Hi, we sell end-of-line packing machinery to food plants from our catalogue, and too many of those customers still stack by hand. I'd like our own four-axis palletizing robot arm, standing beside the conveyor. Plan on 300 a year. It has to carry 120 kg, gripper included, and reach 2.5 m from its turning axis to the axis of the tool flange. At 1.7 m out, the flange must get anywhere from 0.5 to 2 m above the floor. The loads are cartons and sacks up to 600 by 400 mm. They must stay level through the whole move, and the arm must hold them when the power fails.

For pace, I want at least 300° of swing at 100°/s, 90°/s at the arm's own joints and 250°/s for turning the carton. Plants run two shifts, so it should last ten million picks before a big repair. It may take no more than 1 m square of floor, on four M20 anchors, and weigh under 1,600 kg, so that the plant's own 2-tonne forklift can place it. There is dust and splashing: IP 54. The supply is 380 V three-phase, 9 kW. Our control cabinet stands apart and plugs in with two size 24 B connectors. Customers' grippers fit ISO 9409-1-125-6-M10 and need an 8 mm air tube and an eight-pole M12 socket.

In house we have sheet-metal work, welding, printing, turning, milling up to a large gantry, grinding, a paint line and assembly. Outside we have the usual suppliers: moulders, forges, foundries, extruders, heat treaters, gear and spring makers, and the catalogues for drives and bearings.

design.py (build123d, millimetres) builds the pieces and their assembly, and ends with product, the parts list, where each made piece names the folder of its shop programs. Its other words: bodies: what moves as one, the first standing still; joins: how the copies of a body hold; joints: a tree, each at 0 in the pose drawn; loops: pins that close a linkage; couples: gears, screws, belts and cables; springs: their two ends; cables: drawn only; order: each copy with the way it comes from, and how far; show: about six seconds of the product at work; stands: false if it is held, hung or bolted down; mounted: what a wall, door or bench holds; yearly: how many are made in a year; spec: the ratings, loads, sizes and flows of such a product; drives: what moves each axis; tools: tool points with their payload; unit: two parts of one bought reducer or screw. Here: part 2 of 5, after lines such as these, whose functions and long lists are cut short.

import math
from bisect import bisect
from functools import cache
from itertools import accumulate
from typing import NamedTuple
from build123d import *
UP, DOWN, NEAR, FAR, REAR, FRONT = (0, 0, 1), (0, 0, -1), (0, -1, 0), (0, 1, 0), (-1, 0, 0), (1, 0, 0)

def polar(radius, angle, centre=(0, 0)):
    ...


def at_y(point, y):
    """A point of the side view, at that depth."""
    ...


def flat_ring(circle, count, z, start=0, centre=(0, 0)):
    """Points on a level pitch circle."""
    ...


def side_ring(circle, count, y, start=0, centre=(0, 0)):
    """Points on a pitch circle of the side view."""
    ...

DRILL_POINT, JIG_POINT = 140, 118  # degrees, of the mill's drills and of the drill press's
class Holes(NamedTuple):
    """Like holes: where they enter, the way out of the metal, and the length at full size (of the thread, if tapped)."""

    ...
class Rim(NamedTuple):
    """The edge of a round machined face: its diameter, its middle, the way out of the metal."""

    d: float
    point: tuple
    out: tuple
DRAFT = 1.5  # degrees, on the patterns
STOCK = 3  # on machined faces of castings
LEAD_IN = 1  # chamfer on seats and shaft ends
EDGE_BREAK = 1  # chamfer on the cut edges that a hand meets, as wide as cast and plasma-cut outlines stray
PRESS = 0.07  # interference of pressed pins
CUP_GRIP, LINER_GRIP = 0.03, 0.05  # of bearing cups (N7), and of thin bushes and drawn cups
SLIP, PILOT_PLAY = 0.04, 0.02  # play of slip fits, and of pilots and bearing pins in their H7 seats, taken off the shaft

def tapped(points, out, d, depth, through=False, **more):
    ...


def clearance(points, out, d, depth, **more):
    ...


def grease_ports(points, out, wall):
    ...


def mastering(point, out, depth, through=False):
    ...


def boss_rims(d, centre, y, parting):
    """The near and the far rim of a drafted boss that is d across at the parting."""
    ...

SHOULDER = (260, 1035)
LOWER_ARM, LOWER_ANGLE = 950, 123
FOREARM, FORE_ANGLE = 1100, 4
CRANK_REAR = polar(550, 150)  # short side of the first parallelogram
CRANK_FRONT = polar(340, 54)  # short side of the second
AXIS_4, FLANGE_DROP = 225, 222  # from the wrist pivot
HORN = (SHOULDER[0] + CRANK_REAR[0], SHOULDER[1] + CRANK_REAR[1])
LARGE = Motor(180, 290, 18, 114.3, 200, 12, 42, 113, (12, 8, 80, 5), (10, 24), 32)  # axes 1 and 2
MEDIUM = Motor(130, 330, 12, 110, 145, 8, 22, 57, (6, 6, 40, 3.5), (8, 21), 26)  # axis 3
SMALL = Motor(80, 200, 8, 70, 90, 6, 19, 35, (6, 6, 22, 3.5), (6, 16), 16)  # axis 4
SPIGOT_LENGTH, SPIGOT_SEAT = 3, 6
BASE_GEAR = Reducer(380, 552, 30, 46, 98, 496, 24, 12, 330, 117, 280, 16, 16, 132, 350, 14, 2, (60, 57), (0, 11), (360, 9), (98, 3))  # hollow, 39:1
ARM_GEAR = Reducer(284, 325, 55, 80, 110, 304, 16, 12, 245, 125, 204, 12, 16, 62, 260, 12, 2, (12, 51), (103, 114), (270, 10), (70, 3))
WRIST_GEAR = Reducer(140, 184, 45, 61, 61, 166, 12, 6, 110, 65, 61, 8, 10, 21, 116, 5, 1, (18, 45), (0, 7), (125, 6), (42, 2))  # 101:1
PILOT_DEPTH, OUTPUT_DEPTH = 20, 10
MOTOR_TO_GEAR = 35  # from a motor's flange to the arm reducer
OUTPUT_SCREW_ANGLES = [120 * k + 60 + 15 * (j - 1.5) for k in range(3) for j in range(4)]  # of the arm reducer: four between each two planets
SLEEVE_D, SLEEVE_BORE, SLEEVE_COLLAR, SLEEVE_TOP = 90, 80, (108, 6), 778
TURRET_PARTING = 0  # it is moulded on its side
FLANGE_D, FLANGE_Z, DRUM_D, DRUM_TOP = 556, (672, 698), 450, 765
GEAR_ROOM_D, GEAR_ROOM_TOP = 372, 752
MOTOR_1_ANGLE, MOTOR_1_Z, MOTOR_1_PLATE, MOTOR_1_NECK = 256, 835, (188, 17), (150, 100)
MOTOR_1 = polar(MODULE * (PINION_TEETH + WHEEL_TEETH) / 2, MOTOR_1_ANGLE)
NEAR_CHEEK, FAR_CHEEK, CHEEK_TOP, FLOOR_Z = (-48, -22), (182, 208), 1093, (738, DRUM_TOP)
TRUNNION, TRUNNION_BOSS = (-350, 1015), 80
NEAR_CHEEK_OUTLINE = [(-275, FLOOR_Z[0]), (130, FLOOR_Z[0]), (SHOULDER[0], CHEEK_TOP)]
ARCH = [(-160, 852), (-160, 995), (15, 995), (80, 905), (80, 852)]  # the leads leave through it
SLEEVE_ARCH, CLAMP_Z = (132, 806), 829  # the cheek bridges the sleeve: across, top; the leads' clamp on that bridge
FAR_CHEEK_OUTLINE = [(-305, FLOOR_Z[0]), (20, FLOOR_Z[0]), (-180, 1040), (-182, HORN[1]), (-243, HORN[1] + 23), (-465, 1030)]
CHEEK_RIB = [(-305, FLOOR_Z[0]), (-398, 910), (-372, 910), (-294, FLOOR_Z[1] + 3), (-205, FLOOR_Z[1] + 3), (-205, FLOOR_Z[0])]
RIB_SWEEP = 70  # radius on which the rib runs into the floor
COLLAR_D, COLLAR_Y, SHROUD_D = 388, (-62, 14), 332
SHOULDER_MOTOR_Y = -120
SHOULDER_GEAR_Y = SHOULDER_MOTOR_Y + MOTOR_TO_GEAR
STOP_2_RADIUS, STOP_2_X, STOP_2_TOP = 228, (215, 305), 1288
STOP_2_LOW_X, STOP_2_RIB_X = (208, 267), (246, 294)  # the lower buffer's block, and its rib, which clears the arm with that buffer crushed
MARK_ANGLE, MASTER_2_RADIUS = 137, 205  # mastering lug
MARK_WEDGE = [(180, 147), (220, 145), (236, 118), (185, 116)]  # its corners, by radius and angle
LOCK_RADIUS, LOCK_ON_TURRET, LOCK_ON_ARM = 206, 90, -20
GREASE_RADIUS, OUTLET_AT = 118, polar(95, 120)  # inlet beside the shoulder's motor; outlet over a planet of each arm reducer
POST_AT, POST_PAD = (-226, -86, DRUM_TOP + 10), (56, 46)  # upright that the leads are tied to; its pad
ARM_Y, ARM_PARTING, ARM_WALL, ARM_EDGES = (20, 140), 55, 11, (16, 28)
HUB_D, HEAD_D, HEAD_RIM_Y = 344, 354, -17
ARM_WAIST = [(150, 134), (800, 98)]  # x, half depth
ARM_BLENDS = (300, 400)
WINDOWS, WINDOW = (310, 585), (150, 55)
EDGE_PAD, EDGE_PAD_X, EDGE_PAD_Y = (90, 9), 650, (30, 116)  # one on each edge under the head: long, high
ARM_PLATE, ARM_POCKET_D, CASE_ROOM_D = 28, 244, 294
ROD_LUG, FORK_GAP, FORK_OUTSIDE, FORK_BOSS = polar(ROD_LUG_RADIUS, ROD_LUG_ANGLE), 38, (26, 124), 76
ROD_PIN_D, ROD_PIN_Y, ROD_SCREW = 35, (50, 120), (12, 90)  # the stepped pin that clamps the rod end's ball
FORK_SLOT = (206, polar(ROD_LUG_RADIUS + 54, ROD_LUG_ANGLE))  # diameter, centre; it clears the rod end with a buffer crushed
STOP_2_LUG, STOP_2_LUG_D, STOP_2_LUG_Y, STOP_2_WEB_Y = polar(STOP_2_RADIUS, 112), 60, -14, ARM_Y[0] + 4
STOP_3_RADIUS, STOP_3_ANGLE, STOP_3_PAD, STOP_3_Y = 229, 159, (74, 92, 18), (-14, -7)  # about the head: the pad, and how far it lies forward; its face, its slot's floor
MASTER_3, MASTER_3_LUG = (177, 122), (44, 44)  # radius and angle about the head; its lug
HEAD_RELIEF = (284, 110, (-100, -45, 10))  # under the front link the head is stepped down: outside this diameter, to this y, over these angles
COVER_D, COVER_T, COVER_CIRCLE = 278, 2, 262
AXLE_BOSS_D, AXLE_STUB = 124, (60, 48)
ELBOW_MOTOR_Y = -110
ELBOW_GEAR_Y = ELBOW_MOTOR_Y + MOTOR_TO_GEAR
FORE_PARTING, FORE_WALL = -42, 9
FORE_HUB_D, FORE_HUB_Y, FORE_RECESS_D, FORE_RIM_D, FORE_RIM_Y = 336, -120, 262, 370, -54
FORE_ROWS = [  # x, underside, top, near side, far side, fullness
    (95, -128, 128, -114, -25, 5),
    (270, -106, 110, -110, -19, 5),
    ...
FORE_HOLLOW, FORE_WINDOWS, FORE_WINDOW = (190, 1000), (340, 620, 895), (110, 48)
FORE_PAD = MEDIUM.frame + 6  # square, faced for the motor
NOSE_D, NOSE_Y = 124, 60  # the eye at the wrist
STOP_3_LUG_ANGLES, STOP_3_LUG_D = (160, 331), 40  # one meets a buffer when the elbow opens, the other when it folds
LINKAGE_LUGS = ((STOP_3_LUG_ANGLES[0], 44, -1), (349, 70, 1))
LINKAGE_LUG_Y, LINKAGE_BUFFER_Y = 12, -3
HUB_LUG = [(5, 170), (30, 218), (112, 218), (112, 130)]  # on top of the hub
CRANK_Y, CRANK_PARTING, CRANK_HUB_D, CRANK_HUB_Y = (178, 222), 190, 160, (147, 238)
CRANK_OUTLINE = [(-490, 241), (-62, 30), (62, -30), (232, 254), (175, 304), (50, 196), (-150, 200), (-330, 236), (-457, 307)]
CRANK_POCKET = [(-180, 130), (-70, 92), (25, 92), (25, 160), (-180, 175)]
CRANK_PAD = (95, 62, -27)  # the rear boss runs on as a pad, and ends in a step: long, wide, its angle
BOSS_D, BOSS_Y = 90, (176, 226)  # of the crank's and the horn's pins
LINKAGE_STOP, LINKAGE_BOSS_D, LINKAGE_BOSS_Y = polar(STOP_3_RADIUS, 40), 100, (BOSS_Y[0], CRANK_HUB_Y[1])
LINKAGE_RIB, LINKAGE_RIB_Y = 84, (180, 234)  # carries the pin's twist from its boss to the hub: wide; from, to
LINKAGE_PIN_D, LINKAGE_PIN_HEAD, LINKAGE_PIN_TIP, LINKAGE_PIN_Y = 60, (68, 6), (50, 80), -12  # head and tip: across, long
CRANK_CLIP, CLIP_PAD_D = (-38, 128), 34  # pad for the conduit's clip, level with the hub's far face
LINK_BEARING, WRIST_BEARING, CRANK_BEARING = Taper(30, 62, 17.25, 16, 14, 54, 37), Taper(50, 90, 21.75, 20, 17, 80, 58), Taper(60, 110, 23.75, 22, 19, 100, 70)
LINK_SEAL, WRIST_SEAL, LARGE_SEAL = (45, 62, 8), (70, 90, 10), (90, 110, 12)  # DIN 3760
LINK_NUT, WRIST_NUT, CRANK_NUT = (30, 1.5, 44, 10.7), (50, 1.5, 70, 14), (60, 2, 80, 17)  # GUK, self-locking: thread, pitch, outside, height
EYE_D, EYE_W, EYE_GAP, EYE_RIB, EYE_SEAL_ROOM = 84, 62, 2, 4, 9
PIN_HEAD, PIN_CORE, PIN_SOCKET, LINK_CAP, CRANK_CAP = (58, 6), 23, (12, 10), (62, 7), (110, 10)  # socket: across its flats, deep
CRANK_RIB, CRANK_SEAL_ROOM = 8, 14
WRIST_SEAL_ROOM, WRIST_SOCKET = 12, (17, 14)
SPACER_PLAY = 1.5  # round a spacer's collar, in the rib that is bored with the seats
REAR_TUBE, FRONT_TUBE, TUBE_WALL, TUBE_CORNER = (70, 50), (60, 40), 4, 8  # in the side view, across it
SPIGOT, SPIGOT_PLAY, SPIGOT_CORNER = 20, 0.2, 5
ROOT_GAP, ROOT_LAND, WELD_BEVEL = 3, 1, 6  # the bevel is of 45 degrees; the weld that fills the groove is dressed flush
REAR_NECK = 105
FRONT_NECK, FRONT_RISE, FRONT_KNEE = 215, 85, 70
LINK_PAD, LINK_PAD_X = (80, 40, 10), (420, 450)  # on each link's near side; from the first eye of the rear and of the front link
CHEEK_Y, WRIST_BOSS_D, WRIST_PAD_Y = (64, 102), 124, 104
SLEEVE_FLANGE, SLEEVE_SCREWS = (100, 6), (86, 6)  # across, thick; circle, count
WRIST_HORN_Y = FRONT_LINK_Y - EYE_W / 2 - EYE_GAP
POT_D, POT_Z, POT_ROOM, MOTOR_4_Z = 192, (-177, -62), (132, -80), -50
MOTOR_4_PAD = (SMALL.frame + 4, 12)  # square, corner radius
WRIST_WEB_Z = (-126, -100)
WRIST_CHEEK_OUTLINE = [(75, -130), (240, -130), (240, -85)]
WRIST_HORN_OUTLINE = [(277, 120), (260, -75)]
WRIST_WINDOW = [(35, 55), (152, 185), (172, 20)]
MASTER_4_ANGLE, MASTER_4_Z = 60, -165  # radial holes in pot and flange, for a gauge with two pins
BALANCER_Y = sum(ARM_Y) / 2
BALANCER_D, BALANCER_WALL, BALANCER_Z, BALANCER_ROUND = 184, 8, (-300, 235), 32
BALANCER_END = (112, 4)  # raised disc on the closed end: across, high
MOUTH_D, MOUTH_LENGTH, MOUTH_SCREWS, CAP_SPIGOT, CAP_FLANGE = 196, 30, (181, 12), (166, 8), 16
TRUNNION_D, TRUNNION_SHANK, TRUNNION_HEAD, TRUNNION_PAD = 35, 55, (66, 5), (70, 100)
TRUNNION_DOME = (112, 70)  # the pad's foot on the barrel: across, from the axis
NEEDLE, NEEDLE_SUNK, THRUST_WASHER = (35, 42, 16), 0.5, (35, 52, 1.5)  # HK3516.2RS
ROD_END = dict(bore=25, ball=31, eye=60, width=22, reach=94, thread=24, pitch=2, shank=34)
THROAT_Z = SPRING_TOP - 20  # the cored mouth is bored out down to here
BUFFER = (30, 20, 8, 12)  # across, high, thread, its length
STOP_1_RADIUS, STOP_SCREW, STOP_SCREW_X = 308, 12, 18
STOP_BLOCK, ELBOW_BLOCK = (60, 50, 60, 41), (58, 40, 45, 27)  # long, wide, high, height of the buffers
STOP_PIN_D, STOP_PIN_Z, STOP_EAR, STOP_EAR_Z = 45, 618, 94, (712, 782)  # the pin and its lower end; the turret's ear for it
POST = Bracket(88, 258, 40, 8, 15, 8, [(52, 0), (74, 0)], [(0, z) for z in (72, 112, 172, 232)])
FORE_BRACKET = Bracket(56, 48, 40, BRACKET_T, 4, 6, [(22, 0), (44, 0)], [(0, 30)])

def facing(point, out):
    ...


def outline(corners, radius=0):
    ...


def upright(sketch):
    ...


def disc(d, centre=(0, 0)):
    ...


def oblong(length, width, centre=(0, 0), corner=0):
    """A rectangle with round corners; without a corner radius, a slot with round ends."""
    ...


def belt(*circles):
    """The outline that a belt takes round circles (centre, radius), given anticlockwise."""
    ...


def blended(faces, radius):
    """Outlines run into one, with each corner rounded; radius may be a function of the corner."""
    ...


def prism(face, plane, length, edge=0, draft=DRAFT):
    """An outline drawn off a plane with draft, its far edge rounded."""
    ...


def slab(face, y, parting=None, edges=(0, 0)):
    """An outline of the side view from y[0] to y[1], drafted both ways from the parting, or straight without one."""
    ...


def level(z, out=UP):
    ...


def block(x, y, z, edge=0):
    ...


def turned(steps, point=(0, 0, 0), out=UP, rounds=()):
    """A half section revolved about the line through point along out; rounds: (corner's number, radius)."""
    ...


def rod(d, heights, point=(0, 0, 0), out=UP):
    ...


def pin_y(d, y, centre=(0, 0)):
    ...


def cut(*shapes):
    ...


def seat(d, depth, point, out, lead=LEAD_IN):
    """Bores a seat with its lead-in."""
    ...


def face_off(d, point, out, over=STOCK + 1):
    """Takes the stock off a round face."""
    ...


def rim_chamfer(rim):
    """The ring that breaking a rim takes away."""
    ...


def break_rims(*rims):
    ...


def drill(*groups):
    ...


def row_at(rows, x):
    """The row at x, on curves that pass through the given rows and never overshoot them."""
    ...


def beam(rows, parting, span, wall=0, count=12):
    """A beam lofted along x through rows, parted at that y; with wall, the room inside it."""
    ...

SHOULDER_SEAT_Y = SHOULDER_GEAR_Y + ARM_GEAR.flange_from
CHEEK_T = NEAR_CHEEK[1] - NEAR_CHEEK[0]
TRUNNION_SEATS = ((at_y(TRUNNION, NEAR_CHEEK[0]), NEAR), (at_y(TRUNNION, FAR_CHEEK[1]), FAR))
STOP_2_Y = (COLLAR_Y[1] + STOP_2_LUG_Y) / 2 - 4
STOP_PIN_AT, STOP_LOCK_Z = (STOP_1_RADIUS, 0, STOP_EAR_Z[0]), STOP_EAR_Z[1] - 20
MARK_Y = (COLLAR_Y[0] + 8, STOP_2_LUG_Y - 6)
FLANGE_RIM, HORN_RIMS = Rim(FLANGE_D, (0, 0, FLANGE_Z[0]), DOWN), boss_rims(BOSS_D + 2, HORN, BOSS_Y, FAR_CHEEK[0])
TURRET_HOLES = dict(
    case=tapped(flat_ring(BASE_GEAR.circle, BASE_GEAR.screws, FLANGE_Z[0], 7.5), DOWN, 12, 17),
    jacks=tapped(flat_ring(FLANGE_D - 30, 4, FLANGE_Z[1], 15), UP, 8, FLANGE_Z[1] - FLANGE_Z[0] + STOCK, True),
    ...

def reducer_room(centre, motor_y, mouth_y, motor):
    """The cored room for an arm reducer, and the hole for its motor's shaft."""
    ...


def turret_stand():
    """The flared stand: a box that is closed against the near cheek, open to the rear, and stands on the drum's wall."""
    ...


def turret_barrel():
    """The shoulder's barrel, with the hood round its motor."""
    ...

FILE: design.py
@cache
def turret_body():
    """The turret as it would be without the cores of its gear room and its shoulder."""
    low, plate_z, root, far = FLANGE_Z[0] - STOCK, MOTOR_1_Z - MOTOR_1_PLATE[1], NEAR_CHEEK[1], FAR_CHEEK[0]
    rectangle = lambda x, z, corner: oblong(x[1] - x[0], z[1] - z[0], (sum(x) / 2, sum(z) / 2), corner)
    with BuildPart() as turret:
        # flange and drum
        add(turned([(0, low), (FLANGE_D, low), (FLANGE_D, FLANGE_Z[1] - 2), (DRUM_D + 6, FLANGE_Z[1] + 3), (DRUM_D, DRUM_TOP), (0, DRUM_TOP)], rounds=[(2, 6), (3, 20), (4, 10)]))
        add(turned([(0, DRUM_TOP - 5), (LARGE_SEAL[1] + 30, DRUM_TOP - 5), (LARGE_SEAL[1] + 26, SLEEVE_TOP - 6), (0, SLEEVE_TOP - 6)], rounds=[(2, 4)]))
        ear = rectangle((DRUM_D / 2 - 25, STOP_1_RADIUS + STOP_EAR / 2), STOP_EAR_Z, 8)
        add(slab(ear, (-STOP_EAR / 2, STOP_EAR / 2), TURRET_PARTING, (6, 6)))  # for the stop pin
        add(slab(rectangle((-60, 60), (FLANGE_Z[1] - 14, FLANGE_Z[1] + 28), 4), (DRUM_D / 2 - 25, FLANGE_D / 2 - 8), DRUM_D / 2 - 25, (0, 3)))  # lug for the vise
        add(prism(oblong(*POST_PAD, (POST_AT[0] + POST.foot - POST_PAD[0] / 2 + 2, POST_AT[1]), 8), level(DRUM_TOP - 10), POST_AT[2] - DRUM_TOP + 10, 2))
        # cheeks for the balancer, the floor between them, and the horn
        cheek = belt(((TRUNNION[0], CHEEK_TOP - TRUNNION_BOSS), TRUNNION_BOSS), *[((x, z + (20 if z < TRUNNION[1] else -20)), 20) for x, z in NEAR_CHEEK_OUTLINE])
        bridge = rectangle((-SLEEVE_ARCH[0] / 2, SLEEVE_ARCH[0] / 2), (FLOOR_Z[0] + 8, SLEEVE_ARCH[1]), 25)
        trunnion = disc(TRUNNION_SHANK - 2 * STOCK - 2, TRUNNION)
        add(slab(cheek, NEAR_CHEEK, root, (7, 0)) - [slab(opening, NEAR_CHEEK, NEAR_CHEEK[0]) for opening in (outline(ARCH, 30), bridge, trunnion)])
        add(slab(blended([outline(FAR_CHEEK_OUTLINE), disc(BOSS_D - 8, HORN)], 40), FAR_CHEEK, far, (0, 7)) - slab(trunnion, FAR_CHEEK, FAR_CHEEK[1]))
        add(slab(rectangle((-292, 10), (FLOOR_Z[0] - 6, FLOOR_Z[1] - 0.5), 10), (root - 8, far + 6), TURRET_PARTING))
        rib = [(x + 4, z + 1) for x, z in CHEEK_RIB]
        add(slab(blended([outline(rib)], lambda corner: RIB_SWEEP if (corner - Vector(rib[3])).length < 1 else 7), (far - 45, far), far, (5, 0)))
        add(slab(disc(BOSS_D + 2, HORN), (BOSS_Y[0] - STOCK, BOSS_Y[1] + STOCK), far))
        # the shoulder, with the blocks for its buffers and its mastering lug; the lower block runs down to the ear as a rib
        add(turret_stand())
        add(turret_barrel())
        add(slab(rectangle(STOP_2_X, (SHOULDER[1] + COLLAR_D / 2 - 20, STOP_2_TOP), 8), (COLLAR_Y[0] + 6, COLLAR_Y[1] - 2), STOP_2_Y, (6, 6)))
        add(slab(rectangle(STOP_2_LOW_X, (STOP_EAR_Z[1] - 20, SHOULDER[1] - COLLAR_D / 2 + 25), 6), (NEAR_CHEEK[0], COLLAR_Y[1] - 2), STOP_2_Y, (4, 0)))
        add(slab(rectangle(STOP_2_RIB_X, (STOP_EAR_Z[1] - 18, SHOULDER[1] - COLLAR_D / 2 + 8), 12), (STOP_2_Y, STOP_EAR / 2 - 8), STOP_2_Y, (0, 10)))
        add(slab(outline([polar(*corner, SHOULDER) for corner in MARK_WEDGE], 5), MARK_Y, MARK_Y[1], (4, 0)))
        add(slab(oblong(LARGE.frame + 4, LARGE.frame + 4, SHOULDER, 12), (SHOULDER_MOTOR_Y - STOCK, SHOULDER_MOTOR_Y + 8), SHOULDER_MOTOR_Y + 8))
        # stand of the first motor
        add(rod(MOTOR_1_NECK[0], (DRUM_TOP - 12, plate_z + 2), (*MOTOR_1, 0)))
        add(prism(oblong(MOTOR_1_PLATE[0], MOTOR_1_PLATE[0] - 12, (MOTOR_1[0], MOTOR_1[1] - 4), 14), level(plate_z), MOTOR_1_PLATE[1] + STOCK))
        for x, y, _ in TURRET_HOLES["motor_1"].points:
            add(turned([(0, plate_z - 20), (30, plate_z - 20), (34, plate_z + 2), (0, plate_z + 2)], (x, y, 0), rounds=[(1, 6)]))
    return turret.part


@cache
def turret_hollows():
    """Cored rooms: the gear room with the way for the cables, the motor's neck, the shoulder's room, the horn's hole."""
    low, mouth = FLANGE_Z[0] - STOCK - 5, SHOULDER_SEAT_Y + STOCK
    gears = turned([(0, low), (GEAR_ROOM_D + 2, low), (GEAR_ROOM_D - 1, GEAR_ROOM_TOP), (SLEEVE_D + 7, GEAR_ROOM_TOP), (SLEEVE_D + 6, SLEEVE_TOP + 15), (0, SLEEVE_TOP + 15)], rounds=[(2, 3)])
    neck = rod(MOTOR_1_NECK[1] - 16, (GEAR_ROOM_TOP - 5, MOTOR_1_Z + 25), (*MOTOR_1, 0))
    shroud = turned([(0, mouth), (SHROUD_D, mouth), (SHROUD_D + 2, COLLAR_Y[1] + 5), (0, COLLAR_Y[1] + 5)], at_y(SHOULDER, 0), FAR)
    return gears, neck, reducer_room(SHOULDER, SHOULDER_MOTOR_Y, COLLAR_Y[1], LARGE) + shroud, pin_core(HORN, BOSS_Y, FAR_CHEEK[0])


@cache
def turret_casting():
    with BuildPart() as turret:
        add(turret_body())
        for room in turret_hollows():
            cut(room)
    return turret.part


def pin_core(centre, y, parting):
    return slab(disc(PIN_CORE + 1, centre), (y[0] - 25, y[1] + 25), parting)


def pin_boss(centre, head_y, eye_y):
    """Faces a boss and bores it for a link pin, whose head lies flush on one side."""
    out = NEAR if head_y < eye_y else FAR
    face_off(BOSS_D + 8, at_y(centre, head_y), out, STOCK + 0.5)
    face_off(BOSS_D + 8, at_y(centre, eye_y), tuple(-Vector(out)), STOCK + 0.5)
    seat(PIN_HEAD[0] + 1, PIN_HEAD[1], at_y(centre, head_y), out, 0.5)
    seat(LINK_BEARING.bore, abs(eye_y - head_y) - PIN_HEAD[1], Vector(at_y(centre, head_y)) - Vector(out) * PIN_HEAD[1], out, 0.5)


def make_turret():
    with BuildPart() as turret:
        add(turret_casting())
        face_off(FLANGE_D + 10, (0, 0, FLANGE_Z[0]), DOWN)
        seat(STOP_PIN_D, STOP_EAR_Z[1] - STOP_EAR_Z[0] + 1, STOP_PIN_AT, DOWN)
        seat(BASE_GEAR.pilot, BASE_GEAR.flange_from + 2, (0, 0, FLANGE_Z[0]), DOWN)
        seat(LARGE_SEAL[1], LARGE_SEAL[2] + 0.5, (0, 0, GEAR_ROOM_TOP), DOWN)
        cut(prism(oblong(MOTOR_1_PLATE[0] + 2, MOTOR_1_PLATE[0] - 10, (MOTOR_1[0], MOTOR_1[1] - 4), 10), level(MOTOR_1_Z), STOCK + 1, 0, 0))
        seat(LARGE.spigot, SPIGOT_SEAT, (*MOTOR_1, MOTOR_1_Z), UP)
        face_off(SHROUD_D - 2, at_y(SHOULDER, SHOULDER_SEAT_Y), FAR)
        seat(ARM_GEAR.pilot, PILOT_DEPTH + 1, at_y(SHOULDER, SHOULDER_SEAT_Y), FAR)
        cut(slab(oblong(LARGE.frame + 6, LARGE.frame + 6, SHOULDER, 10), (SHOULDER_MOTOR_Y - STOCK - 1, SHOULDER_MOTOR_Y)))
        seat(LARGE.spigot, MOTOR_TO_GEAR, at_y(SHOULDER, SHOULDER_MOTOR_Y), NEAR)
        pin_boss(HORN, *BOSS_Y)
        break_rims(FLANGE_RIM, *HORN_RIMS)
        for point, out in TRUNNION_SEATS:
            cut(rod(TRUNNION_SHANK, (-CHEEK_T - 1, 0), point, out))
            seat(TRUNNION_HEAD[0] + 1, TRUNNION_HEAD[1], point, out, 0.5)
        drill(*TURRET_HOLES.values())
    return turret.part


# ======================================================================== Lower arm

ARM_HEAD = (LOWER_ARM, 0)
ARM_SEATS = (((0, 0), SHOULDER_GEAR_Y + ARM_GEAR.length), (ARM_HEAD, ELBOW_GEAR_Y + ARM_GEAR.length))  # centre, y of the output's face
BALL_Y = (BALANCER_Y - ROD_END["ball"] / 2, BALANCER_Y + ROD_END["ball"] / 2)
AXLE_Y = CRANK_HUB_Y[0] - EYE_GAP
STOP_3_SEAT = Plane(at_y(polar(STOP_3_RADIUS, STOP_3_ANGLE, ARM_HEAD), STOP_3_Y[1]), at_y(polar(1, STOP_3_ANGLE), 0), NEAR).location
OUTPUT_SCREWS = [[at_y(polar(ARM_GEAR.output_circle / 2, angle, centre), y + ARM_PLATE) for angle in OUTPUT_SCREW_ANGLES] for centre, y in ARM_SEATS]
ARM_HOLES = dict(
    shoulder=clearance(OUTPUT_SCREWS[0], FAR, 16, ARM_PLATE + 1, spot=(26, 3)),
    elbow=clearance(OUTPUT_SCREWS[1], FAR, 16, ARM_PLATE + 1, spot=(26, 3)),
    grease=grease_ports([at_y((x + OUTLET_AT[0], OUTLET_AT[1]), y + ARM_PLATE + 2) for (x, _), y in ARM_SEATS], FAR, ARM_PLATE + 2),
    axle=clearance([at_y(ARM_HEAD, ARM_SEATS[1][1] + 20)], NEAR, 16, AXLE_Y - AXLE_STUB[1] - ARM_SEATS[1][1] - 20, spot=(26, 21)),
    cover=tapped(side_ring(COVER_CIRCLE, 6, ARM_Y[1]), FAR, 6, 12),
    clips=tapped([(x + step, ARM_Y[1], 0) for x in WINDOWS for step in (-35, 35)], FAR, 8, ARM_WALL + 1, True),
    rod=tapped([at_y(ROD_LUG, ROD_PIN_Y[0] - 1)], FAR, ROD_SCREW[0], ROD_PIN_Y[0] - 1 - STOP_2_WEB_Y, True),
    stop=tapped([tuple((STOP_3_SEAT * Pos(s * STOP_SCREW_X, 0)).position) for s in (-1, 1)], NEAR, STOP_SCREW, 23),
    master_2=mastering(at_y(polar(MASTER_2_RADIUS, MARK_ANGLE - LOWER_ANGLE), ARM_Y[0]), NEAR, ARM_WALL + 1, True),
    master_3=mastering(at_y(polar(*MASTER_3, ARM_HEAD), HEAD_RIM_Y), NEAR, 18),
    arm_lock=clearance([at_y(polar(LOCK_RADIUS, LOCK_ON_ARM), ARM_Y[1])], FAR, 20, ARM_Y[1] - ARM_Y[0] + 1),
)


def arm_waist(inset=0, span=None):
    (x0, z0), (x1, z1) = ARM_WAIST
    half = [(x, z0 + (z1 - z0) * (x - x0) / (x1 - x0) - inset) for x in span or (0, LOWER_ARM)]
    return [(x, -z) for x, z in half] + half[::-1]


def drawn_pocket(d, mouth, floor, centre, corner=5):
    """A round pocket that the pattern draws: d across at its floor."""
    wider = d + 2 * abs(mouth - floor) * math.tan(math.radians(DRAFT))
    return turned([(0, mouth), (wider, mouth), (d, floor), (0, floor)], at_y(centre, 0), FAR, [(2, corner)] if corner else [])


@cache
def lower_arm_body():
    with BuildPart() as arm:
        shape = blended([disc(HUB_D), disc(HEAD_D, ARM_HEAD), outline(arm_waist())], lambda corner: ARM_BLENDS[corner.X > LOWER_ARM / 2])
        add(slab(shape, ARM_Y, ARM_PARTING, ARM_EDGES))
        add(slab(disc(HEAD_D - 1, ARM_HEAD), (HEAD_RIM_Y, ARM_PARTING), ARM_PARTING, (3, 0)))
        for way in (-1, 1):
            top = arm_waist(-EDGE_PAD[1], (EDGE_PAD_X,))[1][1]
            add(slab(oblong(EDGE_PAD[0], 30, (EDGE_PAD_X, way * (top - 15)), 8), EDGE_PAD_Y, ARM_PARTING, (5, 5)))
        # fork for the balancer's rod, and the lug that meets the shoulder's buffers
        add(slab(belt(((0, 60), 95), (ROD_LUG, FORK_BOSS / 2)), FORK_OUTSIDE, ARM_PARTING, (5, 5)))
        add(slab(belt(((-40, 100), 66), (STOP_2_LUG, STOP_2_LUG_D / 2 + 3)), (STOP_2_WEB_Y, ARM_PARTING + 3), ARM_PARTING, (4, 0)))
        add(slab(disc(STOP_2_LUG_D, STOP_2_LUG), (STOP_2_LUG_Y, ARM_PARTING), ARM_PARTING, (4, 0)))
        # pad for the elbow's stop block, and the mastering lug
        pad = oblong(*STOP_3_PAD[:2], (STOP_3_RADIUS, STOP_3_PAD[2]), 12).rotate(Axis.Z, STOP_3_ANGLE).moved(Pos(*ARM_HEAD))
        add(slab(pad, (STOP_3_Y[0], ARM_PARTING + 8), ARM_PARTING, (3, 4)))
        add(slab(oblong(*MASTER_3_LUG, (MASTER_3[0], 0), 8).rotate(Axis.Z, MASTER_3[1]).moved(Pos(*ARM_HEAD)), (HEAD_RIM_Y + 0.5, ARM_PARTING + 8), ARM_PARTING, (4, 4)))
        across, floor, angles = HEAD_RELIEF
        relief = outline([ARM_HEAD, *[polar(HEAD_D, angle, ARM_HEAD) for angle in angles]]) - disc(across, ARM_HEAD)
        cut(slab(upright(relief), (floor, ARM_Y[1] + 1), ARM_Y[1] + 1, (4, 0)))
        # rooms for the reducers' outputs, and pockets for their screws
        cut(drawn_pocket(SHROUD_D - 2, HEAD_RIM_Y - 1, ARM_Y[0] + 2, ARM_HEAD, 2))
        for centre, y in ARM_SEATS:
            cut(drawn_pocket(CASE_ROOM_D, HEAD_RIM_Y, y - OUTPUT_DEPTH, centre, 3), drawn_pocket(ARM_GEAR.output - 2 * STOCK, y - 20, y - STOCK, centre, 0))
            cut(drawn_pocket(ARM_POCKET_D - 4, ARM_Y[1] + 1, y + ARM_PLATE + 2, centre))
        add(slab(disc(AXLE_BOSS_D + 4, ARM_HEAD), (ARM_PARTING + 5, AXLE_Y + STOCK), ARM_PARTING + 5))
        cut(drawn_pocket(AXLE_STUB[0] - 2 * STOCK - 2, AXLE_Y + 10, AXLE_Y - AXLE_STUB[1] + 2, ARM_HEAD))
    return arm.part


@cache
def lower_arm_hollow():
    """The cored beam, with the two windows."""
    with BuildPart() as room:
        add(slab(outline(arm_waist(ARM_WALL + 2, (HUB_D / 2 - 10, LOWER_ARM - HEAD_D / 2 - 4)), 30), (ARM_Y[0] + ARM_WALL, ARM_Y[1] - ARM_WALL), edges=(8, 18)))
        for way in (-1, 1):  # lobes that core out the blends into the head
            add(slab(belt(((LOWER_ARM - 215, way * 52), 30), ((LOWER_ARM - 138, way * 97), 18)), (ARM_PARTING - 3, ARM_Y[1] - 2 * ARM_WALL), edges=(8, 8)))
        for x in WINDOWS:
            add(slab(oblong(WINDOW[0] + 1, WINDOW[1] + 1, (x, 0)), (ARM_Y[0] - 30, ARM_Y[0] + 20), ARM_Y[0] + 20))
    return room.part


def fork_slot():
    """The room between the prongs; a boss stands in it on the near one."""
    y = (BALANCER_Y - FORK_GAP / 2, BALANCER_Y + FORK_GAP / 2)
    return slab(disc(*FORK_SLOT), y, edges=(4, 4)) - slab(disc(ROD_PIN_D - 1, ROD_LUG), (y[0], BALL_Y[0] + 2), y[0])


@cache
def lower_arm_casting():
    with BuildPart() as arm:
        add(lower_arm_body())
        cut(lower_arm_hollow(), fork_slot())
    return arm.part


def make_lower_arm():
    with BuildPart() as arm:
        add(lower_arm_casting())
        for centre, y in ARM_SEATS:
            seat(ARM_GEAR.output, OUTPUT_DEPTH, at_y(centre, y - OUTPUT_DEPTH), NEAR)
        face_off(AXLE_BOSS_D + 10, at_y(ARM_HEAD, AXLE_Y), FAR)
        seat(AXLE_STUB[0], AXLE_STUB[1] + 1, at_y(ARM_HEAD, AXLE_Y), FAR)
        seat(ROD_PIN_D, FORK_OUTSIDE[1] - BALL_Y[0], at_y(ROD_LUG, FORK_OUTSIDE[1]), FAR)
        cut(pin_y(ROD_END["bore"], (ROD_PIN_Y[0] - 1, BALL_Y[0]), ROD_LUG))
        cut(block((-STOP_3_PAD[0] / 2 - 1, STOP_3_PAD[0] / 2 + 1), (-ELBOW_BLOCK[1] / 2 - SLIP, ELBOW_BLOCK[1] / 2 + SLIP), (0, 10)).moved(STOP_3_SEAT))
        drill(*ARM_HOLES.values())
    return arm.part


# ======================================================================== Forearm

ELBOW_SEAT_Y = ELBOW_GEAR_Y + ARM_GEAR.flange_from
FORE_NOSE = (FOREARM, 0)
FORE_CLIPS = [(x, round(row_at(FORE_ROWS, x)[3]) - 5, z) for x, z in ((620, 6), (900, 10))]  # pads on the near side
FORE_TOP_PAD, FORE_BRACKET_Y = (235, 128), -98
FORE_BRACKET_SEAT = Pos(FORE_TOP_PAD[0], FORE_PARTING, FORE_TOP_PAD[1]) * Rot(DRAFT, 0, 0) * Pos(0, FORE_BRACKET_Y - FORE_PARTING, 0) * Rot(0, 0, 90)  # on the pad's draft
LINKAGE_SEATS = [  # on the lugs' draft
    Rot(0, -angle, 0) * Pos(STOP_3_RADIUS, FORE_PARTING, way * STOP_3_LUG_D / 2) * Rot(-way * DRAFT, 0, 0) * facing((0, LINKAGE_BUFFER_Y - FORE_PARTING, 0), (0, 0, way))
    for angle, _, way in LINKAGE_LUGS
]

LINKAGE_BUFFERS = [tapped([tuple(place.position)], tuple(Plane(place).z_dir), BUFFER[2], 15) for place in LINKAGE_SEATS]
FORE_HUB_RIM, FORE_NOSE_RIMS = Rim(FORE_RIM_D - 1, (0, ELBOW_SEAT_Y, 0), FAR), boss_rims(NOSE_D + 3, FORE_NOSE, (-NOSE_Y, NOSE_Y), FORE_PARTING)
FORE_HOLES = dict(
    case=tapped(side_ring(ARM_GEAR.circle, ARM_GEAR.screws, ELBOW_SEAT_Y, 11.25), FAR, 12, 20),
    motor=tapped(side_ring(MEDIUM.circle, 4, ELBOW_MOTOR_Y, 45 - FORE_ANGLE), NEAR, MEDIUM.screw, 16),
    grease=grease_ports(side_ring(164, 2, ELBOW_MOTOR_Y + 4, 90 - FORE_ANGLE)[1:], NEAR, MOTOR_TO_GEAR - 8),
    master=mastering(at_y(polar(MASTER_3[0], MASTER_3[1] + LOWER_ANGLE - FORE_ANGLE), ELBOW_SEAT_Y), FAR, ELBOW_SEAT_Y - FORE_RIM_Y + 2, True),
    clips=tapped(FORE_CLIPS, NEAR, 8, FORE_WALL + 12, True),
    bracket=tapped([tuple((FORE_BRACKET_SEAT * Pos(x, y)).position) for x, y in FORE_BRACKET.screws], tuple(Plane(FORE_BRACKET_SEAT).z_dir), FORE_BRACKET.screw, 10),
)


@cache
def forearm_body():
    seat_y = ELBOW_SEAT_Y + STOCK
    with BuildPart() as arm:
        hub = [(0, FORE_HUB_Y), (FORE_HUB_D - 4, FORE_HUB_Y), (FORE_HUB_D, FORE_RIM_Y), (FORE_RIM_D - 1, FORE_RIM_Y), (FORE_RIM_D, FORE_PARTING), (FORE_RIM_D - 1.5, seat_y), (0, seat_y)]
        add(turned(hub, out=FAR, rounds=[(1, 14), (2, 6), (3, 6)]))
        add(beam(FORE_ROWS, FORE_PARTING, (FORE_ROWS[0][0], FORE_ROWS[-1][0])))
        add(slab(disc(NOSE_D + 3, FORE_NOSE), (-NOSE_Y - STOCK, NOSE_Y + STOCK), FORE_PARTING))
        for angle in STOP_3_LUG_ANGLES:
            add(slab(belt((polar(150, angle), 34), (polar(STOP_3_RADIUS, angle), STOP_3_LUG_D / 2)), (FORE_RIM_Y + 2, ELBOW_SEAT_Y - 3), FORE_PARTING, (4, 4)))
        for angle, length, _ in LINKAGE_LUGS:
            add(slab(oblong(length, STOP_3_LUG_D, (STOP_3_RADIUS, 0), 5).rotate(Axis.Z, angle), (FORE_RIM_Y + 3, LINKAGE_LUG_Y), FORE_PARTING, (3, 3)))
        add(slab(outline(HUB_LUG, 6), (FORE_RIM_Y + 2, ELBOW_SEAT_Y - 3), FORE_PARTING, (3, 3)))
        add(slab(oblong(56, 50, (FORE_TOP_PAD[0], FORE_TOP_PAD[1] - 25), 6), (FORE_BRACKET_Y + 2, FORE_PARTING + 8), FORE_PARTING, (4, 3)))
        for x, y, z in FORE_CLIPS:
            add(slab(disc(34, (x, z)), (y, y + 12), y + 12, (2, 0)))
        cut(drawn_pocket(FORE_RECESS_D - 10, FORE_HUB_Y - 1, ELBOW_MOTOR_Y + 4, (0, 0), 10))
        add(slab(oblong(FORE_PAD, FORE_PAD, corner=10).rotate(Axis.Z, -FORE_ANGLE), (ELBOW_MOTOR_Y - STOCK, ELBOW_MOTOR_Y + 8), ELBOW_MOTOR_Y + 8))
    return arm.part


@cache
def forearm_hollows():
    """Cored rooms: the beam with its three windows on the far side, the reducer's room, the eye."""
    with BuildPart() as room:
        add(beam(FORE_ROWS, FORE_PARTING, FORE_HOLLOW, FORE_WALL, 9))
        for x in FORE_WINDOWS:
            add(slab(oblong(*FORE_WINDOW, (x, 4)), (FORE_PARTING + 3, row_at(FORE_ROWS, x)[4] + 35), FORE_PARTING + 3))
    eye = slab(disc(WRIST_BEARING.shoulder - 2 * STOCK, FORE_NOSE), (-NOSE_Y - 30, NOSE_Y + 30), FORE_PARTING)
    return room.part, reducer_room((0, 0), ELBOW_MOTOR_Y, ELBOW_SEAT_Y + STOCK + 1, MEDIUM), eye


@cache
def forearm_casting():
    with BuildPart() as arm:
        add(forearm_body())
        cut(*forearm_hollows())
    return arm.part


def make_forearm():
    with BuildPart() as arm:
        add(forearm_casting())
        face_off(FORE_RIM_D + 4, (0, ELBOW_SEAT_Y, 0), FAR)
        seat(ARM_GEAR.pilot, PILOT_DEPTH + 1, (0, ELBOW_SEAT_Y, 0), FAR)
        cut(slab(oblong(FORE_PAD + 2, FORE_PAD + 2, corner=10).rotate(Axis.Z, -FORE_ANGLE), (ELBOW_MOTOR_Y - STOCK - 1, ELBOW_MOTOR_Y)))
        seat(MEDIUM.spigot, MOTOR_TO_GEAR, (0, ELBOW_MOTOR_Y, 0), NEAR)
        for y, out in ((-NOSE_Y, NEAR), (NOSE_Y, FAR)):
            face_off(NOSE_D + 8, at_y(FORE_NOSE, y), out)
            seat(WRIST_BEARING.seat, WRIST_SEAL_ROOM + WRIST_BEARING.width, at_y(FORE_NOSE, y), out)
        cut(pin_y(WRIST_BEARING.shoulder, (-NOSE_Y, NOSE_Y), FORE_NOSE))
        break_rims(FORE_HUB_RIM, *FORE_NOSE_RIMS)
        drill(*FORE_HOLES.values(), *LINKAGE_BUFFERS)
    return arm.part


# ======================================================================== Bell crank

CRANK_SEATS = (CRANK_SEAL_ROOM + CRANK_BEARING.width, CRANK_HUB_Y[1] - CRANK_HUB_Y[0] - CRANK_SEAL_ROOM - CRANK_BEARING.width - CRANK_RIB)
CRANK_HUB_RIMS = boss_rims(CRANK_HUB_D + 2, (0, 0), CRANK_HUB_Y, CRANK_PARTING)
CRANK_REAR_RIMS, CRANK_FRONT_RIMS = (boss_rims(BOSS_D + 2, centre, BOSS_Y, CRANK_PARTING) for centre in (CRANK_REAR, CRANK_FRONT))
LINKAGE_RIM = boss_rims(LINKAGE_BOSS_D + 2, LINKAGE_STOP, LINKAGE_BOSS_Y, CRANK_PARTING)[1]
CRANK_HOLES = dict(
    clamping=Holes([(x, CRANK_Y[0], z) for x, z in ((-75, 130), (0, 125), (70, 135))], NEAR, 8, CRANK_Y[1] - CRANK_Y[0], through=True),
    clip=tapped([at_y(CRANK_CLIP, CRANK_HUB_Y[1])], FAR, 8, 15),
)


def crank_pad():
    return oblong(*CRANK_PAD[:2], (CRANK_PAD[0] / 2, 0), 5).rotate(Axis.Z, CRANK_PAD[2]).moved(Pos(*CRANK_REAR))


@cache
def crank_body():
    with BuildPart() as crank:
        bosses = [disc(BOSS_D - 2, centre) for centre in (CRANK_REAR, CRANK_FRONT)]
        add(slab(blended([outline(CRANK_OUTLINE), disc(CRANK_HUB_D - 2), *bosses], lambda corner: 150 if -400 < corner.X < 100 and corner.Y > 150 else 30), CRANK_Y, CRANK_PARTING, (7, 7)))
        cut(slab(outline(CRANK_POCKET, 18), (CRANK_PARTING + 4, CRANK_Y[1] + 1), CRANK_Y[1] + 1, (4, 0)))
        add(slab(disc(CRANK_HUB_D + 2), (CRANK_HUB_Y[0] - STOCK, CRANK_HUB_Y[1] + STOCK), CRANK_PARTING))
        add(slab(crank_pad(), (BOSS_Y[0], CRANK_PARTING), CRANK_PARTING, (1.5, 0)))
        add(slab(disc(CLIP_PAD_D, CRANK_CLIP), (CRANK_PARTING, CRANK_HUB_Y[1]), CRANK_PARTING, (0, 2)))
        for centre in (CRANK_REAR, CRANK_FRONT):
            add(slab(disc(BOSS_D + 2, centre), (BOSS_Y[0] - STOCK, BOSS_Y[1] + STOCK), CRANK_PARTING))
        add(slab(disc(LINKAGE_BOSS_D + 2, LINKAGE_STOP), (LINKAGE_BOSS_Y[0], LINKAGE_BOSS_Y[1] + STOCK), CRANK_PARTING, (2, 0)))
        add(slab(belt(((0, 0), LINKAGE_RIB / 2), (LINKAGE_STOP, LINKAGE_RIB / 2)), LINKAGE_RIB_Y, CRANK_PARTING, (4, 4)))
    return crank.part


def crank_hollows():
    pins = [pin_core(centre, BOSS_Y, CRANK_PARTING) for centre in (CRANK_REAR, CRANK_FRONT)]
    stop = slab(disc(LINKAGE_PIN_D - 2 * STOCK, LINKAGE_STOP), (LINKAGE_BOSS_Y[0] - 25, LINKAGE_BOSS_Y[1] + 25), CRANK_PARTING)
    return slab(disc(CRANK_BEARING.shoulder - 2 * STOCK), (CRANK_HUB_Y[0] - 30, CRANK_HUB_Y[1] + 30), CRANK_PARTING), *pins, stop


def make_crank():
    with BuildPart() as crank:
        add(crank_body())
        cut(*crank_hollows())
        for y, out, depth in zip(CRANK_HUB_Y, (NEAR, FAR), CRANK_SEATS):
            face_off(CRANK_HUB_D + 8, (0, y, 0), out)
            seat(CRANK_BEARING.seat, depth, (0, y, 0), out)
        cut(pin_y(CRANK_BEARING.shoulder, CRANK_HUB_Y))
        pin_boss(CRANK_REAR, *BOSS_Y)
        pin_boss(CRANK_FRONT, *BOSS_Y[::-1])
        face_off(LINKAGE_BOSS_D + 8, at_y(LINKAGE_STOP, LINKAGE_BOSS_Y[1]), FAR)
        seat(LINKAGE_PIN_D, LINKAGE_BOSS_Y[1] - LINKAGE_BOSS_Y[0] + 1, at_y(LINKAGE_STOP, LINKAGE_BOSS_Y[1]), FAR)
        break_rims(*CRANK_HUB_RIMS, *CRANK_FRONT_RIMS, CRANK_REAR_RIMS[1], LINKAGE_RIM)
        cut(rim_chamfer(CRANK_REAR_RIMS[0]) - slab(crank_pad(), (BOSS_Y[0] - STOCK, CRANK_PARTING)))  # this one ends at the pad
        drill(*CRANK_HOLES.values())
    return crank.part


# ======================================================================== Links

EYE_SEATS = (EYE_SEAL_ROOM + LINK_BEARING.width, EYE_W - EYE_SEAL_ROOM - LINK_BEARING.width - EYE_RIB)  # from the seal's side, from the cap's
EYE_RIMS = boss_rims(EYE_D + 1, (0, 0), (-EYE_W / 2, EYE_W / 2), 0)


def link_tube(size, length):
    with BuildPart() as tube:
        with BuildSketch(Plane.YZ):
            RectangleRounded(size[1], size[0], TUBE_CORNER)
            RectangleRounded(size[1] - 2 * TUBE_WALL, size[0] - 2 * TUBE_WALL, TUBE_CORNER - TUBE_WALL, mode=Mode.SUBTRACT)
        extrude(amount=length)
    return tube.part


def make_rear_link_tube():
    return link_tube(REAR_TUBE, LOWER_ARM - 2 * REAR_NECK)


def make_front_link_tube():
    return link_tube(FRONT_TUBE, FOREARM - 2 * FRONT_NECK)


def make_link_pad():
    with BuildPart() as pad:
        with BuildSketch():
            RectangleRounded(*LINK_PAD[:2], 5)
        extrude(amount=LINK_PAD[2])
    return pad.part


@cache
def link_end_body(size, neck, rise):
    """An eye whose neck runs along +x, rise above it, and goes on as the stock for the spigot."""
    half, wide, tip = size[0] / 2 + 1, size[1] / 2 + 1, neck + SPIGOT + STOCK
    with BuildPart() as end:
        if rise:
            with BuildSketch(mode=Mode.PRIVATE) as arm:
                with BuildLine():
                    FilletPolyline((0, 0), (FRONT_KNEE, rise), (tip + 40, rise), radius=half + 30)
                    offset(amount=half, side=Side.BOTH)
                make_face()
            shank = blended([disc(EYE_D - 2), upright(arm.sketch)], 25)
        else:
            shank = oblong(tip + 55, 2 * half, ((tip + 25) / 2, 0), 14)
        add(slab(shank, (-wide, wide), 0, (TUBE_CORNER, TUBE_CORNER)))
        lean = 40 * math.tan(math.radians(DRAFT))
        cut(prism(outline([(tip, 0), (tip - lean, -40), (tip + 90, -40), (tip + 90, 40), (tip - lean, 40)]), level(rise - 60), 120, 0, 0))
        add(slab(disc(EYE_D + 1), (-EYE_W / 2 - STOCK, EYE_W / 2 + STOCK), 0))
    return end.part


def link_end_hollow():
    return slab(disc(LINK_BEARING.shoulder - 2 * STOCK), (-EYE_W / 2 - 20, EYE_W / 2 + 20), 0)


def spigot_outline(size, over=0):
    """Width, height and corner radius of the spigot for a tube, or of an outline so far outside it."""
    high, wide = (outer - 2 * (TUBE_WALL + SPIGOT_PLAY - over) for outer in size)
    return wide, high, SPIGOT_CORNER + over


def weld_end(size):
    """Bevel, root land and spigot, along x from the tube's end."""
    with BuildPart() as end:
        with BuildSketch(Plane.YZ):
            RectangleRounded(*spigot_outline(size))
        extrude(amount=SPIGOT)
        chamfer(end.faces().sort_by(Axis.X)[-1].edges(), LEAD_IN)
        with BuildSketch(Plane.YZ):
            RectangleRounded(*spigot_outline(size, ROOT_LAND))
        extrude(amount=-ROOT_GAP)
        with BuildSketch(Plane.YZ.offset(-ROOT_GAP - WELD_BEVEL)):
            RectangleRounded(*spigot_outline(size, ROOT_LAND + WELD_BEVEL))
        extrude(amount=WELD_BEVEL, taper=45)
    return end.part


def link_end(size, neck, rise, seal_side):
    with BuildPart() as end:
        add(link_end_body(size, neck, rise))
        cut(link_end_hollow())
        waste = block((-ROOT_GAP - WELD_BEVEL, SPIGOT + 2 * STOCK), (-size[1], size[1]), (-size[0], size[0])) - weld_end(size)
        cut(waste.moved(Pos(neck, 0, rise)))
        for way, depth in zip((seal_side, -seal_side), EYE_SEATS):
            face_off(EYE_D + 8, (0, way * EYE_W / 2, 0), (0, way, 0))
            seat(LINK_BEARING.seat, depth, (0, way * EYE_W / 2, 0), (0, way, 0))
        cut(pin_y(LINK_BEARING.shoulder, (-EYE_W / 2, EYE_W / 2)))
        break_rims(*EYE_RIMS)
    return end.part


def make_rear_link_end():
    return link_end(REAR_TUBE, REAR_NECK, 0, -1)


def make_front_link_end():
    return link_end(FRONT_TUBE, FRONT_NECK, FRONT_RISE, 1)


# ======================================================================== Wrist housing

WRIST_LUG_Z = (-128, -108)  # carries the last clip, the air outlet and the gripper's socket
WRIST_CLIP, AIR_OUTLET = (AXIS_4 + 62, -98, WRIST_LUG_Z[1]), (AXIS_4 + 102, -62, WRIST_LUG_Z[1])
TOOL_SOCKET, TOOL_SOCKET_THREAD = (AXIS_4 + 113, -28, WRIST_LUG_Z[0]), (16, 1.5)
WRIST_BOSS_Y = (WRIST_HORN_Y - BOSS_Y[1] + BOSS_Y[0], WRIST_HORN_Y)
POT_RIM, WRIST_BOSS_RIMS = Rim(POT_D - 5, (AXIS_4, 0, POT_Z[0]), DOWN), boss_rims(BOSS_D + 2, CRANK_FRONT, WRIST_BOSS_Y, CHEEK_Y[0])
WRIST_PAD_RIMS = [Rim(SLEEVE_FLANGE[0] + 5, (0, way * WRIST_PAD_Y, 0), (0, way, 0)) for way in (-1, 1)]
WRIST_HOLES = dict(
    case=tapped(flat_ring(WRIST_GEAR.circle, WRIST_GEAR.screws, POT_Z[0], 15, (AXIS_4, 0)), DOWN, 6, 16),
    motor=tapped(flat_ring(SMALL.circle, 4, MOTOR_4_Z, 45, (AXIS_4, 0)), UP, SMALL.screw, 15),
    grease=grease_ports([(AXIS_4 + 54, 0, POT_Z[1])], UP, POT_Z[1] - POT_ROOM[1]),
    clip=tapped([WRIST_CLIP], UP, 8, WRIST_LUG_Z[1] - WRIST_LUG_Z[0], True),
    air=grease_ports([AIR_OUTLET], UP, WRIST_LUG_Z[1] - WRIST_LUG_Z[0]),
    socket=Holes([TOOL_SOCKET], DOWN, TOOL_SOCKET_THREAD[0], WRIST_LUG_Z[1] - WRIST_LUG_Z[0], TOOL_SOCKET_THREAD[1], True),
    master=mastering((*polar(POT_D / 2, MASTER_4_ANGLE, (AXIS_4, 0)), MASTER_4_Z), (*polar(1, MASTER_4_ANGLE), 0), 14),
    near_sleeve=tapped(side_ring(*SLEEVE_SCREWS, -WRIST_PAD_Y), NEAR, 6, 16),
    far_sleeve=tapped(side_ring(*SLEEVE_SCREWS, WRIST_PAD_Y), FAR, 6, 16),
    clamping=Holes([(x, CHEEK_Y[1], z) for x, z in ((75, 150), (210, 60))], FAR, 6, CHEEK_Y[1] - CHEEK_Y[0], through=True),
)


@cache
def wrist_body():
    """Moulded on its side: the cheeks are drawn outward from the core between them."""
    inner, outer = CHEEK_Y
    with BuildPart() as wrist:
        add(turned([(0, POT_Z[0] - STOCK), (POT_D - 5, POT_Z[0] - STOCK), (POT_D, POT_Z[1]), (0, POT_Z[1])], (AXIS_4, 0, 0), rounds=[(2, 10)]))
        add(prism(oblong(MOTOR_4_PAD[0], MOTOR_4_PAD[0], (AXIS_4, 0), MOTOR_4_PAD[1]), level(POT_Z[1] - 2), MOTOR_4_Z + STOCK - POT_Z[1] + 2))
        cheek = belt(((0, 0), WRIST_BOSS_D / 2), *[((x, z + 14), 14) for x, z in WRIST_CHEEK_OUTLINE])
        add(slab(cheek, (-outer, -inner), -inner, (8, 0)))
        add(slab(cheek, CHEEK_Y, inner, (0, 8)))
        horn = belt(((0, 0), WRIST_BOSS_D / 2 - 6), *[((x - 14, z), 14) for x, z in WRIST_HORN_OUTLINE[::-1]], (CRANK_FRONT, BOSS_D / 2 - 3))
        add(slab(horn - outline(WRIST_WINDOW, 12), (inner, outer - 0.5), inner, (0, 6)))
        add(slab(disc(BOSS_D + 2, CRANK_FRONT), (WRIST_BOSS_Y[0] - STOCK, WRIST_BOSS_Y[1] + STOCK), inner))
        add(block((72, AXIS_4 - 30), (-inner - 8, inner + 8), WRIST_WEB_Z, 8))  # web between the cheeks
        lug = belt(((AXIS_4 + 40, -35), 34), (WRIST_CLIP[:2], 15), (AIR_OUTLET[:2], 15), (TOOL_SOCKET[:2], 16))
        add(prism(lug, level(WRIST_LUG_Z[0]), WRIST_LUG_Z[1] - WRIST_LUG_Z[0], 2))
        for way in (-1, 1):
            add(slab(disc(SLEEVE_FLANGE[0] + 5), sorted((way * (outer - 5), way * (WRIST_PAD_Y + STOCK))), way * (outer - 5)))
    return wrist.part


@cache
def wrist_hollows():
    """Cored rooms: the pot, the pivot's two holes, the pin's hole."""
    low, hole, top = POT_Z[0] - 10, SMALL.spigot - 2 * STOCK, MOTOR_4_Z + 20
    pot = turned([(0, low), (POT_ROOM[0] + 2, low), (POT_ROOM[0], POT_ROOM[1]), (hole, POT_ROOM[1]), (hole - 2, top), (0, top)], (AXIS_4, 0, 0), rounds=[(2, 4)])
    return pot, slab(disc(WRIST_SEAL[0] - 2 * STOCK), (-WRIST_PAD_Y - 25, WRIST_PAD_Y + 25), 0), pin_core(CRANK_FRONT, WRIST_BOSS_Y, CHEEK_Y[0])


@cache
def wrist_casting():
    with BuildPart() as wrist:
        add(wrist_body())
        cut(*wrist_hollows())
    return wrist.part


def motor_pad_rim(over=0):
    """The outline of the motor's pad where it is faced, or so far outside it."""
    over -= round((MOTOR_4_Z - POT_Z[1] + 2) * math.tan(math.radians(DRAFT)), 1)
    return oblong(MOTOR_4_PAD[0] + 2 * over, MOTOR_4_PAD[0] + 2 * over, (AXIS_4, 0), MOTOR_4_PAD[1] + over)


def make_wrist_housing():
    with BuildPart() as wrist:
        add(wrist_casting())
        face_off(POT_D + 4, (AXIS_4, 0, POT_Z[0]), DOWN)
        seat(WRIST_GEAR.pilot, PILOT_DEPTH + 1, (AXIS_4, 0, POT_Z[0]), DOWN)
        cut(prism(oblong(SMALL.frame + 6, SMALL.frame + 6, (AXIS_4, 0), 8), level(MOTOR_4_Z), STOCK + 1, 0, 0))
        seat(SMALL.spigot, MOTOR_4_Z - POT_ROOM[1] + 1, (AXIS_4, 0, MOTOR_4_Z), UP)
        for way in (-1, 1):
            face_off(SLEEVE_FLANGE[0] + 8, (0, way * WRIST_PAD_Y, 0), (0, way, 0))
            seat(WRIST_SEAL[0], WRIST_PAD_Y - CHEEK_Y[0] + 1, (0, way * WRIST_PAD_Y, 0), (0, way, 0))
        pin_boss(CRANK_FRONT, *WRIST_BOSS_Y)
        break_rims(POT_RIM, *WRIST_PAD_RIMS, *WRIST_BOSS_RIMS)
        reach, foot = MOTOR_4_PAD[0] / 2 + EDGE_BREAK, MOTOR_4_Z - 2 * EDGE_BREAK
        free_sides = block((AXIS_4 - reach, AXIS_4 + reach), (-reach, reach - MOTOR_4_PAD[1]), (foot, MOTOR_4_Z + EDGE_BREAK))  # of the motor's pad; the horn covers the fourth
        cut(free_sides - prism(motor_pad_rim(EDGE_BREAK), level(foot), 3 * EDGE_BREAK, 0, 45))
        drill(*WRIST_HOLES.values())
    return wrist.part


# ======================================================================== Balancer barrel

BARREL_HOLES = dict(cap=tapped(flat_ring(*MOUTH_SCREWS, BALANCER_Z[1], 15), UP, 6, 12))


@cache
def barrel_body():
    (back, mouth), step = BALANCER_Z, BALANCER_Z[1] - MOUTH_LENGTH
    with BuildPart() as barrel:
        end = [(0, back - BALANCER_END[1]), (BALANCER_END[0] - 6, back - BALANCER_END[1] + 3), (BALANCER_END[0], back + 3)]
        shape = [*end, (BALANCER_D, back + 5), (BALANCER_D, step - 12), (MOUTH_D, step), (MOUTH_D, mouth + STOCK - 1), (0, mouth + STOCK + 1.5)]
        add(turned(shape, rounds=[(3, BALANCER_ROUND)]))
        pad, face = TRUNNION_PAD
        for out in (NEAR, FAR):
            add(turned([(0, 0), (TRUNNION_DOME[0] + 4, 0), TRUNNION_DOME, (pad, face - 2), (pad - 1, face + STOCK), (0, face + STOCK)], out=out))
    return barrel.part


def barrel_hollow():
    inside, back = BALANCER_D - 2 * BALANCER_WALL, BALANCER_Z[0] + BALANCER_WALL
    mouth, end = CAP_SPIGOT[0] - 2 * STOCK, BALANCER_Z[1] + 90
    with BuildPart() as room:
        dish = [(0, back - BALANCER_END[1]), (BALANCER_END[0] - 14, back - 1), (BALANCER_END[0] - 8, back + 3)]  # under the raised disc, for an even wall
        add(turned([*dish, (inside, back + 4), (inside, THROAT_Z), (mouth, THROAT_Z + 8), (mouth, end - 3), (0, end)], rounds=[(3, BALANCER_ROUND - BALANCER_WALL)]))
        add(slab(disc(NEEDLE[1] - 2 * STOCK + 2), (-TRUNNION_PAD[1] - 35, TRUNNION_PAD[1] + 35), 0))
    return room.part


def make_balancer_barrel():
    with BuildPart() as barrel:
        add(barrel_body())
        cut(barrel_hollow())
        face_off(MOUTH_D + 10, (0, 0, BALANCER_Z[1]), UP, 10)
        seat(CAP_SPIGOT[0], BALANCER_Z[1] - THROAT_Z, (0, 0, BALANCER_Z[1]), UP)
        for out in (NEAR, FAR):
            pad = Vector(out) * TRUNNION_PAD[1]
            face_off(TRUNNION_PAD[0] + 10, pad, out)
            seat(NEEDLE[1] - LINER_GRIP, NEEDLE[2] + NEEDLE_SUNK, pad, out)
        drill(*BARREL_HOLES.values())
    return barrel.part


# ======================================================================== Turned pieces: half sections as (diameter, z, chamfer)


def thread_relief(nut, start):
    """Diameter and span of the groove behind the thread of a lock nut that stands on start."""
    return nut[0] - 1.6 * nut[1], (start - 4.5, start - 0.5)


def threaded_end(nut, start, shank):
    d, pitch, _, high = nut
    relief, (low, top) = thread_relief(nut, start)
    return [(shank, low), (relief, low), (relief, top), (d, top), (d, start + high + 1.5, pitch), (0, start + high + 1.5)]


def cone_spacer(b, length, collar=0):
    """Stands between two cones, inside their cages, so that the nut is drawn tight on a solid stack; its length sets the bearings. A long one has a collar that centres it for the pin."""
    bore, ends, across, step = b.bore + 5 * SLIP, b.abutment, b.shoulder - 2 * SPACER_PLAY, (length - collar) / 2
    middle = [(ends, step), (across, step), (across, length - step), (ends, length - step)] if collar else []
    return [(bore, 0, 0.5), (ends, 0), *middle, (ends, length), (bore, length, 0.5)]


def between_cones(b, rib):
    return rib + 2 * (b.width - b.cone)


# A link pin slides through its boss; its nut clamps boss, seal collar, cones and spacer against its head.
PIN_D, PIN_GRIP = LINK_BEARING.bore - PILOT_PLAY, BOSS_Y[1] - BOSS_Y[0]
PIN_SHOULDER = PIN_GRIP + EYE_GAP + EYE_SEAL_ROOM
PIN_NUT_Z = PIN_SHOULDER + 2 * LINK_BEARING.width + EYE_RIB
LINK_PIN = [(0, 0), (PIN_HEAD[0], 0, 0.5), PIN_HEAD, (PIN_D, PIN_HEAD[1]), *threaded_end(LINK_NUT, PIN_NUT_Z, PIN_D)]
PIN_HOLES = dict(socket=Holes([(0, 0, LINK_PIN[-1][1])], UP, PIN_SOCKET[0], PIN_SOCKET[1] + 3))
COLLAR_LENGTH = PIN_SHOULDER - PIN_GRIP
SEAL_COLLAR = [(LINK_BEARING.bore + SLIP, 0, 0.5), (LINK_SEAL[0], 0, 0.5), (LINK_SEAL[0], COLLAR_LENGTH, 1.5), (LINK_BEARING.bore + SLIP, COLLAR_LENGTH, 0.5)]
LINK_SPACER = cone_spacer(LINK_BEARING, between_cones(LINK_BEARING, EYE_RIB))
CRANK_SPACER = cone_spacer(CRANK_BEARING, between_cones(CRANK_BEARING, CRANK_RIB))

AXLE_SHOULDER = EYE_GAP + CRANK_SEAL_ROOM
AXLE_NUT_Z = AXLE_SHOULDER + 2 * CRANK_BEARING.width + CRANK_RIB
CRANK_AXLE = [(0, -AXLE_STUB[1]), (AXLE_STUB[0] + PRESS, -AXLE_STUB[1], 1.5), (AXLE_STUB[0] + PRESS, 0), (LARGE_SEAL[0], 0, 0.5), (LARGE_SEAL[0], AXLE_SHOULDER, 1.5), (CRANK_BEARING.bore, AXLE_SHOULDER), *threaded_end(CRANK_NUT, AXLE_NUT_Z, CRANK_BEARING.bore)]
AXLE_HOLES = dict(screw=tapped([(0, 0, -AXLE_STUB[1])], DOWN, 16, 32))

WRIST_GRIP = 2 * (WRIST_PAD_Y + SLEEVE_FLANGE[1])
WRIST_PIN = [(0, -PIN_HEAD[1]), (WRIST_NUT[2], -PIN_HEAD[1], 1), (WRIST_NUT[2], 0), (WRIST_BEARING.bore, 0), *threaded_end(WRIST_NUT, WRIST_GRIP, WRIST_BEARING.bore)]
WRIST_PIN_HOLES = dict(socket=Holes([(0, 0, WRIST_PIN[-1][1])], UP, WRIST_SOCKET[0], WRIST_SOCKET[1] + 4, tip=JIG_POINT))
SLEEVE_REACH = WRIST_PAD_Y - NOSE_Y + WRIST_SEAL_ROOM
WRIST_SPACER_LENGTH = 2 * (NOSE_Y - WRIST_SEAL_ROOM - WRIST_BEARING.cone)
